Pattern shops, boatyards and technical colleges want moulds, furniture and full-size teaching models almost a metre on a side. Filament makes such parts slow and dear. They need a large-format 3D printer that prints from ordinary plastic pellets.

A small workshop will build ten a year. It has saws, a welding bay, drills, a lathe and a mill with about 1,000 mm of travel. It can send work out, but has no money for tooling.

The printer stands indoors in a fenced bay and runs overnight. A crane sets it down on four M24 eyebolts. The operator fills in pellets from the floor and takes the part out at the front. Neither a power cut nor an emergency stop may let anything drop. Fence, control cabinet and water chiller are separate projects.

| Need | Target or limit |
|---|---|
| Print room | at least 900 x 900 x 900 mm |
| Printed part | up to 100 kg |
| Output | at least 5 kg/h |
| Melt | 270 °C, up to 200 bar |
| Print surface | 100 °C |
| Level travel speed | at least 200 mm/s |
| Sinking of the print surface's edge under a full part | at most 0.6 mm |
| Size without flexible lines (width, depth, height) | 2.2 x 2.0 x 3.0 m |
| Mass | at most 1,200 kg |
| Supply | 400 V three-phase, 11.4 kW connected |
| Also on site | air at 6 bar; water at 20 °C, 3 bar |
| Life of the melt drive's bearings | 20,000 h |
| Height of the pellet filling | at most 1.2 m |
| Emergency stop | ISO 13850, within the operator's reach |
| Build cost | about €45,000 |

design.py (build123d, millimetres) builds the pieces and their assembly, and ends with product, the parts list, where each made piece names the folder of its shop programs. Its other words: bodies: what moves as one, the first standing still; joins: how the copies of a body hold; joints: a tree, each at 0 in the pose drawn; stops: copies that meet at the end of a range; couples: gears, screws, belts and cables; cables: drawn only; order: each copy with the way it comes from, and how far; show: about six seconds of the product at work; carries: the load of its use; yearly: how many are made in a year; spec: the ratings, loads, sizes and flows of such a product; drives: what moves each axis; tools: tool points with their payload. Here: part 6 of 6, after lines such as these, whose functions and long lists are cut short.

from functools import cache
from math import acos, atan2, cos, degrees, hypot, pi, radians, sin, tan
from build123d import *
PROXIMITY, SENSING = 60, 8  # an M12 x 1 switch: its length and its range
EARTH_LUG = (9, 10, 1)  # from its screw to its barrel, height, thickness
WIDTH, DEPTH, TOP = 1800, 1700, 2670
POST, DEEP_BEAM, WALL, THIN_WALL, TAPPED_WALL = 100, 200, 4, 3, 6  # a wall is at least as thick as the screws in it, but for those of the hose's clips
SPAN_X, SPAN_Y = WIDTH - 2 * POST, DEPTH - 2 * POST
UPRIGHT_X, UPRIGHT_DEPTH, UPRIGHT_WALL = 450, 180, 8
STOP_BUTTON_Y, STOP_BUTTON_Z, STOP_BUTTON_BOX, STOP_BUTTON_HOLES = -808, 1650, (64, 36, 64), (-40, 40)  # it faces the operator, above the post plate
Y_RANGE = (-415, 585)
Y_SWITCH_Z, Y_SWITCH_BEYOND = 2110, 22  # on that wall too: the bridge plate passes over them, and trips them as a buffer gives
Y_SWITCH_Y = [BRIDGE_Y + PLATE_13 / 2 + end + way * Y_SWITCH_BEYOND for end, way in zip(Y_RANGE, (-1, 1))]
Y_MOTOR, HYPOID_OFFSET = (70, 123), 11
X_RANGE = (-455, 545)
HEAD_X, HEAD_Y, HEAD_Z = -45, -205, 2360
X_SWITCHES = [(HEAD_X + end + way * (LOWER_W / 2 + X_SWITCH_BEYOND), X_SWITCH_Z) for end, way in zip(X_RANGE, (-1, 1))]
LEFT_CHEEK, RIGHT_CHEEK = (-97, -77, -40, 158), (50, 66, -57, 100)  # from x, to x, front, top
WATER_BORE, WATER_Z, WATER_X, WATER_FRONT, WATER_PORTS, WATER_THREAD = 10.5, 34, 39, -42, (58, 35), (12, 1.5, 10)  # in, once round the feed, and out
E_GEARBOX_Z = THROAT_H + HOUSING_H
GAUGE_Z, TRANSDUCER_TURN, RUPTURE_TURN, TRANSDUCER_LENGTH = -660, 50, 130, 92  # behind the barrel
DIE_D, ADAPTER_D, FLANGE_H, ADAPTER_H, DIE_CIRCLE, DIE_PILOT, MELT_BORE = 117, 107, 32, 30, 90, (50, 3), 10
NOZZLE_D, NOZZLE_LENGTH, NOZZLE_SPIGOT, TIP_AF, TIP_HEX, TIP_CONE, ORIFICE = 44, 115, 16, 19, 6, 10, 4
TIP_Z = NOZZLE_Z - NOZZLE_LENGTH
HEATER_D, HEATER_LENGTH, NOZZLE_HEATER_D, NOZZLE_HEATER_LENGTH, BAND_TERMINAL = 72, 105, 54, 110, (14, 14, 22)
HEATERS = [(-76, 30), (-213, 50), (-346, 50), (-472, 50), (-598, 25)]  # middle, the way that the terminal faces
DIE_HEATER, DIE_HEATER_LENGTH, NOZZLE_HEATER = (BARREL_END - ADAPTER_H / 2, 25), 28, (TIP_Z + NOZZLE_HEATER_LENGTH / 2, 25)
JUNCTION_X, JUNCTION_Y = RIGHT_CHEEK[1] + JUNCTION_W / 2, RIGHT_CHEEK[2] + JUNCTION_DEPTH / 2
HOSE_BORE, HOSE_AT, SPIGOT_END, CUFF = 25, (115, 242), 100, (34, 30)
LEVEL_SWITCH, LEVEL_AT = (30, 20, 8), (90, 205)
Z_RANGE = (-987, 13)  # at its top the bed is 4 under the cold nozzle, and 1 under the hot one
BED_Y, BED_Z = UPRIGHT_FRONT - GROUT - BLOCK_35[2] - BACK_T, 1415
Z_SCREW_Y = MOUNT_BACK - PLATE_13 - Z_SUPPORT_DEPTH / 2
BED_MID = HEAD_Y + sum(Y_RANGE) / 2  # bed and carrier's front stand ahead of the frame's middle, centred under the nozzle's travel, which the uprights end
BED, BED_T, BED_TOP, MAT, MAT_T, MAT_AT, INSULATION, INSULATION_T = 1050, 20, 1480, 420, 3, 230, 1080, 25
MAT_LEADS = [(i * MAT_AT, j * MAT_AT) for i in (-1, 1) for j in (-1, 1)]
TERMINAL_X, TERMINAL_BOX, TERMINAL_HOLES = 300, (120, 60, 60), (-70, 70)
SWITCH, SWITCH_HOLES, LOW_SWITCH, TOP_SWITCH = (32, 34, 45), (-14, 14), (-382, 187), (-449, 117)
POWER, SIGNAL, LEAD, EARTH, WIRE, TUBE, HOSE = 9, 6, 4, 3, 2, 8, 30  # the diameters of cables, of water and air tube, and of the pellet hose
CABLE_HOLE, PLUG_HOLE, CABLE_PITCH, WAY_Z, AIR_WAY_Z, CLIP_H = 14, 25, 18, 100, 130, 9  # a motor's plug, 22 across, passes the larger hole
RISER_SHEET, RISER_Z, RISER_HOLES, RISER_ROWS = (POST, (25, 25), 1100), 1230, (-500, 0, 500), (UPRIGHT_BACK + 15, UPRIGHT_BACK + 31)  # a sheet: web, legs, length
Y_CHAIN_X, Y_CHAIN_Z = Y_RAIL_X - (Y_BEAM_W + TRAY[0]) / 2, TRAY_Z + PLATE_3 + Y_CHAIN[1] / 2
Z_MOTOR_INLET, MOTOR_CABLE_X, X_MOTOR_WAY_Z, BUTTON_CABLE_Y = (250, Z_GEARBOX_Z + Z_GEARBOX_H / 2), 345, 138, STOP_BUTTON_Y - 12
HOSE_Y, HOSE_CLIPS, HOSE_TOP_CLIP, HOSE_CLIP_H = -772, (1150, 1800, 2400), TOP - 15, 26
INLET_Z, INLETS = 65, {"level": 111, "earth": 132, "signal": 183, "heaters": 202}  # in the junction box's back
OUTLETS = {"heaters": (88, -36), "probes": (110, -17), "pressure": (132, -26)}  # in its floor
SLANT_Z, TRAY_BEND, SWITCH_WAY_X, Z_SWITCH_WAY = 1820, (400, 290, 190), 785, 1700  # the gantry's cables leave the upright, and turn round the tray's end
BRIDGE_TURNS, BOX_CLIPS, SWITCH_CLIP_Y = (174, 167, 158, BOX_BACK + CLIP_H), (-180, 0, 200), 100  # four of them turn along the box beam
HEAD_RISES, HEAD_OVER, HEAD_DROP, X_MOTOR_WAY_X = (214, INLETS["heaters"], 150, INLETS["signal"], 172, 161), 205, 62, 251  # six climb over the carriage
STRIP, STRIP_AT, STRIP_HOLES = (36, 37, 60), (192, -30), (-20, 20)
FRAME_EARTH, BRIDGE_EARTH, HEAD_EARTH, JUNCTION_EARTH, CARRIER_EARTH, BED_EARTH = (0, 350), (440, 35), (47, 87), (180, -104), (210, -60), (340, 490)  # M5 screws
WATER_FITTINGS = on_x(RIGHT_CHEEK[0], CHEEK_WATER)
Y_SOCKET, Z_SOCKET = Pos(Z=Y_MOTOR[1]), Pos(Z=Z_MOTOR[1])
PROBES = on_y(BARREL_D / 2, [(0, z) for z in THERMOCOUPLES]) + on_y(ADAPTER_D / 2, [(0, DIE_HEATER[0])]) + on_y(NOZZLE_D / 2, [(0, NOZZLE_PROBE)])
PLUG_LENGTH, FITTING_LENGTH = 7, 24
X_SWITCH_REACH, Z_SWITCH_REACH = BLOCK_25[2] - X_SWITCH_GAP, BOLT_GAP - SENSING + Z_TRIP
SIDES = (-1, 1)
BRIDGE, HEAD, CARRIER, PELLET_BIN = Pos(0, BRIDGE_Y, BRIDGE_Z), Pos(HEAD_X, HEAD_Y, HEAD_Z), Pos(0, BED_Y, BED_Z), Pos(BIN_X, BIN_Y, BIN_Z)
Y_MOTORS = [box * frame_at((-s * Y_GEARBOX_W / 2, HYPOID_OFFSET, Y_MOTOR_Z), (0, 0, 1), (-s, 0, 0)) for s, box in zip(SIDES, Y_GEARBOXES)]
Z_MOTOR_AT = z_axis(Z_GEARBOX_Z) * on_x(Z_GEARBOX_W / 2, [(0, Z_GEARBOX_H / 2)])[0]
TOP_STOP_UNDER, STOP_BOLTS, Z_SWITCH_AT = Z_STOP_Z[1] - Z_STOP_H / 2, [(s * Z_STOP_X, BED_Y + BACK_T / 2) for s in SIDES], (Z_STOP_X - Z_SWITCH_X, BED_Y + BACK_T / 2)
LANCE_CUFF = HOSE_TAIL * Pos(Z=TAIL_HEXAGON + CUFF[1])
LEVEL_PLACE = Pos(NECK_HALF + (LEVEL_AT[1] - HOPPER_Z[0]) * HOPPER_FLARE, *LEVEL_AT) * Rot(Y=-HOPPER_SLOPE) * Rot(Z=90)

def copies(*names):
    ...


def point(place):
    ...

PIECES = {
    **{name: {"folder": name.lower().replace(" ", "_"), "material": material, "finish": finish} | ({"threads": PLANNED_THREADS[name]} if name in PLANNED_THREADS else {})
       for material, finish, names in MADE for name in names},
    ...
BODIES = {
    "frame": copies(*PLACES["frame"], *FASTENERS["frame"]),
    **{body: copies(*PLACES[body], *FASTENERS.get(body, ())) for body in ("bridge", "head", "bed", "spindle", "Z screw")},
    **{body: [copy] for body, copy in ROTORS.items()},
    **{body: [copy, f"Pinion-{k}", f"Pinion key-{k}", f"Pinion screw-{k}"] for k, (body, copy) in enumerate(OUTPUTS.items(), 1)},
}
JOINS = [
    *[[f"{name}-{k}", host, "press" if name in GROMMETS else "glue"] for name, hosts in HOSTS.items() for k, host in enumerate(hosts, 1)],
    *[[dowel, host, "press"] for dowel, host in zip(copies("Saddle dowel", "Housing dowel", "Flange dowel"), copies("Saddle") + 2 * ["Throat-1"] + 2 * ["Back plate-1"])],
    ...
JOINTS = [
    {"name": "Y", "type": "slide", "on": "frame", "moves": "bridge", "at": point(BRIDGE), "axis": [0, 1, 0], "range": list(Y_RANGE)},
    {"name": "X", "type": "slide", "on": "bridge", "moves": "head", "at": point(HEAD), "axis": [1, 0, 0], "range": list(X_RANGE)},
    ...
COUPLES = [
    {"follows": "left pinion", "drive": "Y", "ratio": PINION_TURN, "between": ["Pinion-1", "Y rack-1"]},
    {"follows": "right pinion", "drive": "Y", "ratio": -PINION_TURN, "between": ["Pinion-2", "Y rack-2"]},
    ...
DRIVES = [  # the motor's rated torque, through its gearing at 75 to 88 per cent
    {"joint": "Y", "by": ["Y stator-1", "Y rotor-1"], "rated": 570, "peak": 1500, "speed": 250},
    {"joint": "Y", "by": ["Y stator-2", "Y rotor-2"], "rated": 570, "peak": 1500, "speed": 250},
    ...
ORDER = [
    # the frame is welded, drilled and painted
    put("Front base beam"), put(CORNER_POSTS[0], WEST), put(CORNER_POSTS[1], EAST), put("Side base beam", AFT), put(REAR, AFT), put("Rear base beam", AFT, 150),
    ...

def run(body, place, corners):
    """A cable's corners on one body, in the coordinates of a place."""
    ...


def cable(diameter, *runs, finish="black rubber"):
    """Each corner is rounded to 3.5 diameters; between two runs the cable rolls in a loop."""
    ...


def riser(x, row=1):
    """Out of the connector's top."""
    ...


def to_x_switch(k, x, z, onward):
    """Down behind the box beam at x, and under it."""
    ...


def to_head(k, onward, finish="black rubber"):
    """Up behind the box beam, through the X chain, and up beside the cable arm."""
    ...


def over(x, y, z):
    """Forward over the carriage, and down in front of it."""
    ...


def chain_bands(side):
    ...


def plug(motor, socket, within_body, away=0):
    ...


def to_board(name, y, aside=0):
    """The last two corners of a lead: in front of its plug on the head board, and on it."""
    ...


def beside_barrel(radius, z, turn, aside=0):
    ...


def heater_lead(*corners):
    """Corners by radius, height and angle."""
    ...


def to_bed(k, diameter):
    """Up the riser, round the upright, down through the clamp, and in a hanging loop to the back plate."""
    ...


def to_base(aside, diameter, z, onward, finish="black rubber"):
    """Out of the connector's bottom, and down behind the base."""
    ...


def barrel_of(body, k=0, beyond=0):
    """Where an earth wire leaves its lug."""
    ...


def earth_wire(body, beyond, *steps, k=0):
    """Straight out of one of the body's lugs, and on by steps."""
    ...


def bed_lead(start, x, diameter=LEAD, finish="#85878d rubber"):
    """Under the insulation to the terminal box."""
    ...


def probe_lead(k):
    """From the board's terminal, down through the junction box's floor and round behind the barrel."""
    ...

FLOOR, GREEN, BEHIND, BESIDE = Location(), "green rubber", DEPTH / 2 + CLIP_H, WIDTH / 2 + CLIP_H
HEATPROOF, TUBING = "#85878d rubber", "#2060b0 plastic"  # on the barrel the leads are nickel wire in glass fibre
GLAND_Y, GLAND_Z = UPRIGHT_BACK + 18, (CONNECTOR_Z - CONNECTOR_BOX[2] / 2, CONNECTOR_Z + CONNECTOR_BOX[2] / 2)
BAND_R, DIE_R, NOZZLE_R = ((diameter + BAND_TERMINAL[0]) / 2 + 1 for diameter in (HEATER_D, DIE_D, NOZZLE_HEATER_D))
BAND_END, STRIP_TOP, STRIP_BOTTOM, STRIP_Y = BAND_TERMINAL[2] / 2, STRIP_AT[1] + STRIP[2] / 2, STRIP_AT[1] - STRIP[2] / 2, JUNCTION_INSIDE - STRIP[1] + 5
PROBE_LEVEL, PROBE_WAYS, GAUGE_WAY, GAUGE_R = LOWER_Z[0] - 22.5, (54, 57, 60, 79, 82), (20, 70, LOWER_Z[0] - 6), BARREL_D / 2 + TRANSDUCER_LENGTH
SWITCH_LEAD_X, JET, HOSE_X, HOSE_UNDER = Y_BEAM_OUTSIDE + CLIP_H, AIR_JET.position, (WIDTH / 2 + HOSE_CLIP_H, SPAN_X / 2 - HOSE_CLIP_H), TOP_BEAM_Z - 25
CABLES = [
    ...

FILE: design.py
    to_base(-20, POWER, Z_MOTOR_INLET[1], [(Z_MOTOR_INLET[0], GLAND_Y, Z_MOTOR_INLET[1]), (Z_MOTOR_INLET[0], Z_SCREW_Y, Z_MOTOR_INLET[1]), plug(Z_MOTOR_AT, Z_SOCKET, FLOOR)]),
    to_head(5, [*over(INLETS["heaters"], HEAD_DROP, INLET_Z), (INLETS["heaters"], STRIP_Y, INLET_Z), (INLETS["heaters"], STRIP_Y, STRIP_TOP)]),
    to_bed(0, POWER),
    to_head(7, [*over(INLETS["signal"], HEAD_DROP, INLET_Z), (INLETS["signal"], -32, INLET_Z), *to_board("signal", -32)]),
    to_bed(1, SIGNAL),
    to_x_switch(0, Y_CHAIN_X - 90, X_SWITCHES[0][1], []),
    to_x_switch(1, Y_CHAIN_X - 100, -CLIP_H, [(X_SWITCHES[0][0] + 65, SWITCH_CLIP_Y, -CLIP_H)]),
    cable(SIGNAL, run("frame", FLOOR, [riser(39), (*riser(39)[:2], Y_SWITCH_Z - SWITCH_WAY_X + riser(39)[0]), (SWITCH_WAY_X, RISER_ROWS[1], Y_SWITCH_Z),
                                       *[(x, y, Y_SWITCH_Z) for x, y in ((SWITCH_WAY_X, 710), (SWITCH_LEAD_X, 650), (SWITCH_LEAD_X, Y_SWITCH_Y[1] + SWITCH[0] / 2))]])),
    to_base(-10, SIGNAL, WAY_Z, [(UPRIGHT_X - POST, BEHIND, WAY_Z), (LOW_SWITCH[0] + 70, BEHIND, WAY_Z), (LOW_SWITCH[0], BEHIND + 20, WAY_Z), (LOW_SWITCH[0], BEHIND + 20, LOW_SWITCH[1]),
                                 (LOW_SWITCH[0], SPAN_Y / 2 - 2, LOW_SWITCH[1])]),
    cable(SIGNAL, run("frame", FLOOR, [riser(28), *[(*at, Z_SWITCH_WAY) for at in (riser(28)[:2], (UPRIGHT_X - 70, RISER_ROWS[1]), *[(UPRIGHT_X - POST / 2 - CLIP_H, y) for y in (850, 700)], Z_SWITCH_AT)],
                                       (*Z_SWITCH_AT, TOP_STOP_UNDER - Z_SWITCH_REACH + PROXIMITY)])),
    to_base(18, SIGNAL, WAY_Z, [(UPRIGHT_X + POST, BEHIND, WAY_Z), (BESIDE, BEHIND, WAY_Z), (BESIDE, BUTTON_CABLE_Y, WAY_Z), (BESIDE, BUTTON_CABLE_Y, STOP_BUTTON_Z - STOP_BUTTON_BOX[2] / 2)]),
    cable(SIGNAL, run("frame", FLOOR, [(SWITCH_LEAD_X, y - s * SWITCH[0] / 2, Y_SWITCH_Z) for s, y in zip(SIDES, Y_SWITCH_Y)])),
    *[bed_lead((x, BED_MID + y, BED_TOP - BED_T - MAT_T), TERMINAL_X + shift) for (x, y), shift in zip(MAT_LEADS, (-15, -30, 15, 0))],
    bed_lead((TOP_SWITCH[0], BED_Y - SWITCH[1] + 8, BED_Z + TOP_SWITCH[1] - SWITCH[2] / 2), TERMINAL_X - 50),
    # the heaters, the thermocouples, the transducer and the level switch
    cable(SIGNAL, run("head", HEAD, [(STRIP_AT[0] + 6, STRIP_Y, STRIP_BOTTOM), *[(*at, STRIP_BOTTOM - 50) for at in ((STRIP_AT[0] + 6, STRIP_Y), (JUNCTION_X, -44), OUTLETS["heaters"])],
                                     (*OUTLETS["heaters"], HEATERS[1][0]), beside_barrel(BAND_R, *HEATERS[1], -BAND_TERMINAL[1] / 2)]), finish=HEATPROOF),
    *[heater_lead((BAND_R, upper - BAND_END, turn), (BAND_R, lower + BAND_END, next_turn)) for (upper, turn), (lower, next_turn) in zip(HEATERS, HEATERS[1:])],
    *[heater_lead(*[(r, z, DIE_HEATER[1]) for r, z in ((r0, z0 - BAND_END), (r0, z0 - BAND_END - 14), (r1, z1 + BAND_END + straight), (r1, z1 + BAND_END))])
      for r0, z0, r1, z1, straight in ((BAND_R, HEATERS[-1][0], DIE_R, DIE_HEATER[0], FLANGE_H + 14), (DIE_R, DIE_HEATER[0], NOZZLE_R, NOZZLE_HEATER[0], 14))],
    *[probe_lead(k) for k in range(len(PROBES))],
    cable(LEAD, run("head", HEAD, [*[beside_barrel(GAUGE_R + out, GAUGE_Z + up, TRANSDUCER_TURN) for out, up in ((0, 0), (16, 0), (16, 50))], (*GAUGE_WAY[:2], GAUGE_Z + 140), GAUGE_WAY,
                                   (*OUTLETS["pressure"], GAUGE_WAY[2]), (*OUTLETS["pressure"], STRIP_BOTTOM), *to_board("pressure", OUTLETS["pressure"][1])]), finish=HEATPROOF),
    cable(LEAD, run("head", HEAD, [*[(LEVEL_PLACE * Pos(Z=-LEVEL_SWITCH[2] - out)).position for out in (0, 20)], *[(INLETS["level"], HEAD_DROP + 16, z) for z in (E_GEARBOX_Z + 20, INLET_Z)],
                                   (INLETS["level"], -20, INLET_Z), *to_board("level", -20)])),
    earth_wire("frame", 14, (0, 0, GLAND_Z[0] - barrel_of("frame").Z)),
    earth_wire("bridge", 14, (Y_MOTORS[1].position.X - Y_MOTOR[1] - barrel_of("bridge").X, 0, 0)),
    earth_wire("head", INLETS["earth"] - RIGHT_CHEEK[1] - EARTH_LUG[1], (0, 0, INLET_Z - HEAD_EARTH[1]), (0, -43, 0), (STRIP_AT[0] - 12 - INLETS["earth"], 0, -45), (0, 0, STRIP_TOP - INLET_Z + 45)),
    earth_wire("head", 14, (0, 0, HEAD_Z + STRIP_BOTTOM - barrel_of("head", 1).Z), k=1),
    earth_wire("bed", 20, (TERMINAL_X - TERMINAL_BOX[0] / 2 - barrel_of("bed").X, 0, 0)),
    bed_lead(tuple(barrel_of("bed", 1)), TERMINAL_X + 35, EARTH, GREEN),
    # the throat's water, the jet's air, the pellet hose, whose wire spiral carries it in an arch to the head, and the chains
    *[to_head(k, [*over(HEAD_RISES[k - 4], y, WATER_Z), (RIGHT_CHEEK[0] + FITTING_LENGTH - 14, y, WATER_Z)], TUBING) for k, y in zip((8, 9), WATER_PORTS)],
    to_base(32, TUBE, AIR_WAY_Z, [*[(*at, AIR_WAY_Z) for at in ((UPRIGHT_X + 90, GLAND_Y), (600, BEHIND), (SPAN_X / 2, BEHIND), (BESIDE + 5, BEHIND + 5), (BESIDE, SPAN_Y / 2), (BESIDE, JET.Y + 140),
                                                                (JET.X, JET.Y))], (JET.X, JET.Y, JET.Z - 5)], TUBING),
    cable(HOSE, run("frame", FLOOR, [LANCE_CUFF.position, (JET.X, JET.Y, 700), (HOSE_X[0], HOSE_Y, HOSE_CLIPS[0] - 100),
                                     *[(x, y, HOSE_UNDER) for x, y in ((HOSE_X[0], HOSE_Y), (HOSE_X[0], -560), (HOSE_X[1], -280), (HOSE_X[1], 0))], (HOSE_X[1], 0, TOP + 150)]),
          run("head", HEAD, [(SPIGOT_END + 3.6 * HOSE, HOSE_AT[0], HOSE_AT[1] + 220), (SPIGOT_END + 3.6 * HOSE, *HOSE_AT), (SPIGOT_END, *HOSE_AT)]), finish="clear"),
    *chain_bands(-1), *chain_bands(1),
]

product = {
    "name": "Large-format pellet printer",
    "yearly": 10,
    "pieces": PIECES,
    "bodies": BODIES,
    "joins": JOINS,
    "joints": JOINTS,
    "couples": COUPLES,
    "stops": [
        {"joint": "Y", "at": Y_RANGE[0], "between": ["Saddle-1", "Y buffer-1"]},
        {"joint": "Y", "at": Y_RANGE[1], "between": ["Saddle-1", "Y buffer-3"]},
        {"joint": "X", "at": X_RANGE[0], "between": ["X buffer-1", "X stop-1"]},
        {"joint": "X", "at": X_RANGE[1], "between": ["X buffer-2", "X stop-2"]},
        {"joint": "Z", "at": Z_RANGE[0], "between": ["Back plate-1", "Z buffer-1"]},
        {"joint": "Z", "at": Z_RANGE[1], "between": ["Back plate-1", "Stop bolt-1"]},
    ],
    "drives": DRIVES,
    "tools": [
        {"on": "Nozzle tip-1", "at": [HEAD_X, HEAD_Y, HEAD_Z + TIP_Z - TIP_HEX - TIP_CONE], "payload_kg": 1},  # the pellets in hopper and barrel, and the hose's pull
        {"on": "Bed plate-1", "at": [0, BED_MID, BED_TOP], "payload_kg": 100},
    ],
    "carries": [{"on": ["Bed plate-1"], "newtons": 1000}],
    "cables": CABLES,
    "order": ORDER,
    "show": [
        {"move": {"Z": 12, "X": -300, "Y": -270}, "seconds": 1},
        {"move": {"X": 400, "E": 720}, "seconds": 1, "steady": True},
        {"move": {"Y": 430, "E": 1440}, "seconds": 1, "steady": True},
        {"move": {"X": -300, "E": 2160}, "seconds": 1, "steady": True},
        {"move": {"Y": -270, "E": 2880}, "seconds": 1, "steady": True},
        {"move": {"Z": -800, "X": 0, "Y": 0}, "seconds": 1.5},
    ],
    "spec": {
        "grams": 950000,
        "volts": 400, "watts": 11400,
        "hot": dict.fromkeys(copies("Band heater", "Die heater"), 300) | {"Nozzle heater-1": 350} | dict.fromkeys(copies("Heater mat"), 120),
        "loads": [{"joint": "E", "newton_metres": 90}, {"in": "Barrel-1", "bar": 200}],
        "flows": [{"of": "water", "bar": 3, "bore": 5} | {end: point(HEAD * seat * Pos(Z=2)) for end, seat in zip(("in", "out"), WATER_FITTINGS)}],
    },
}
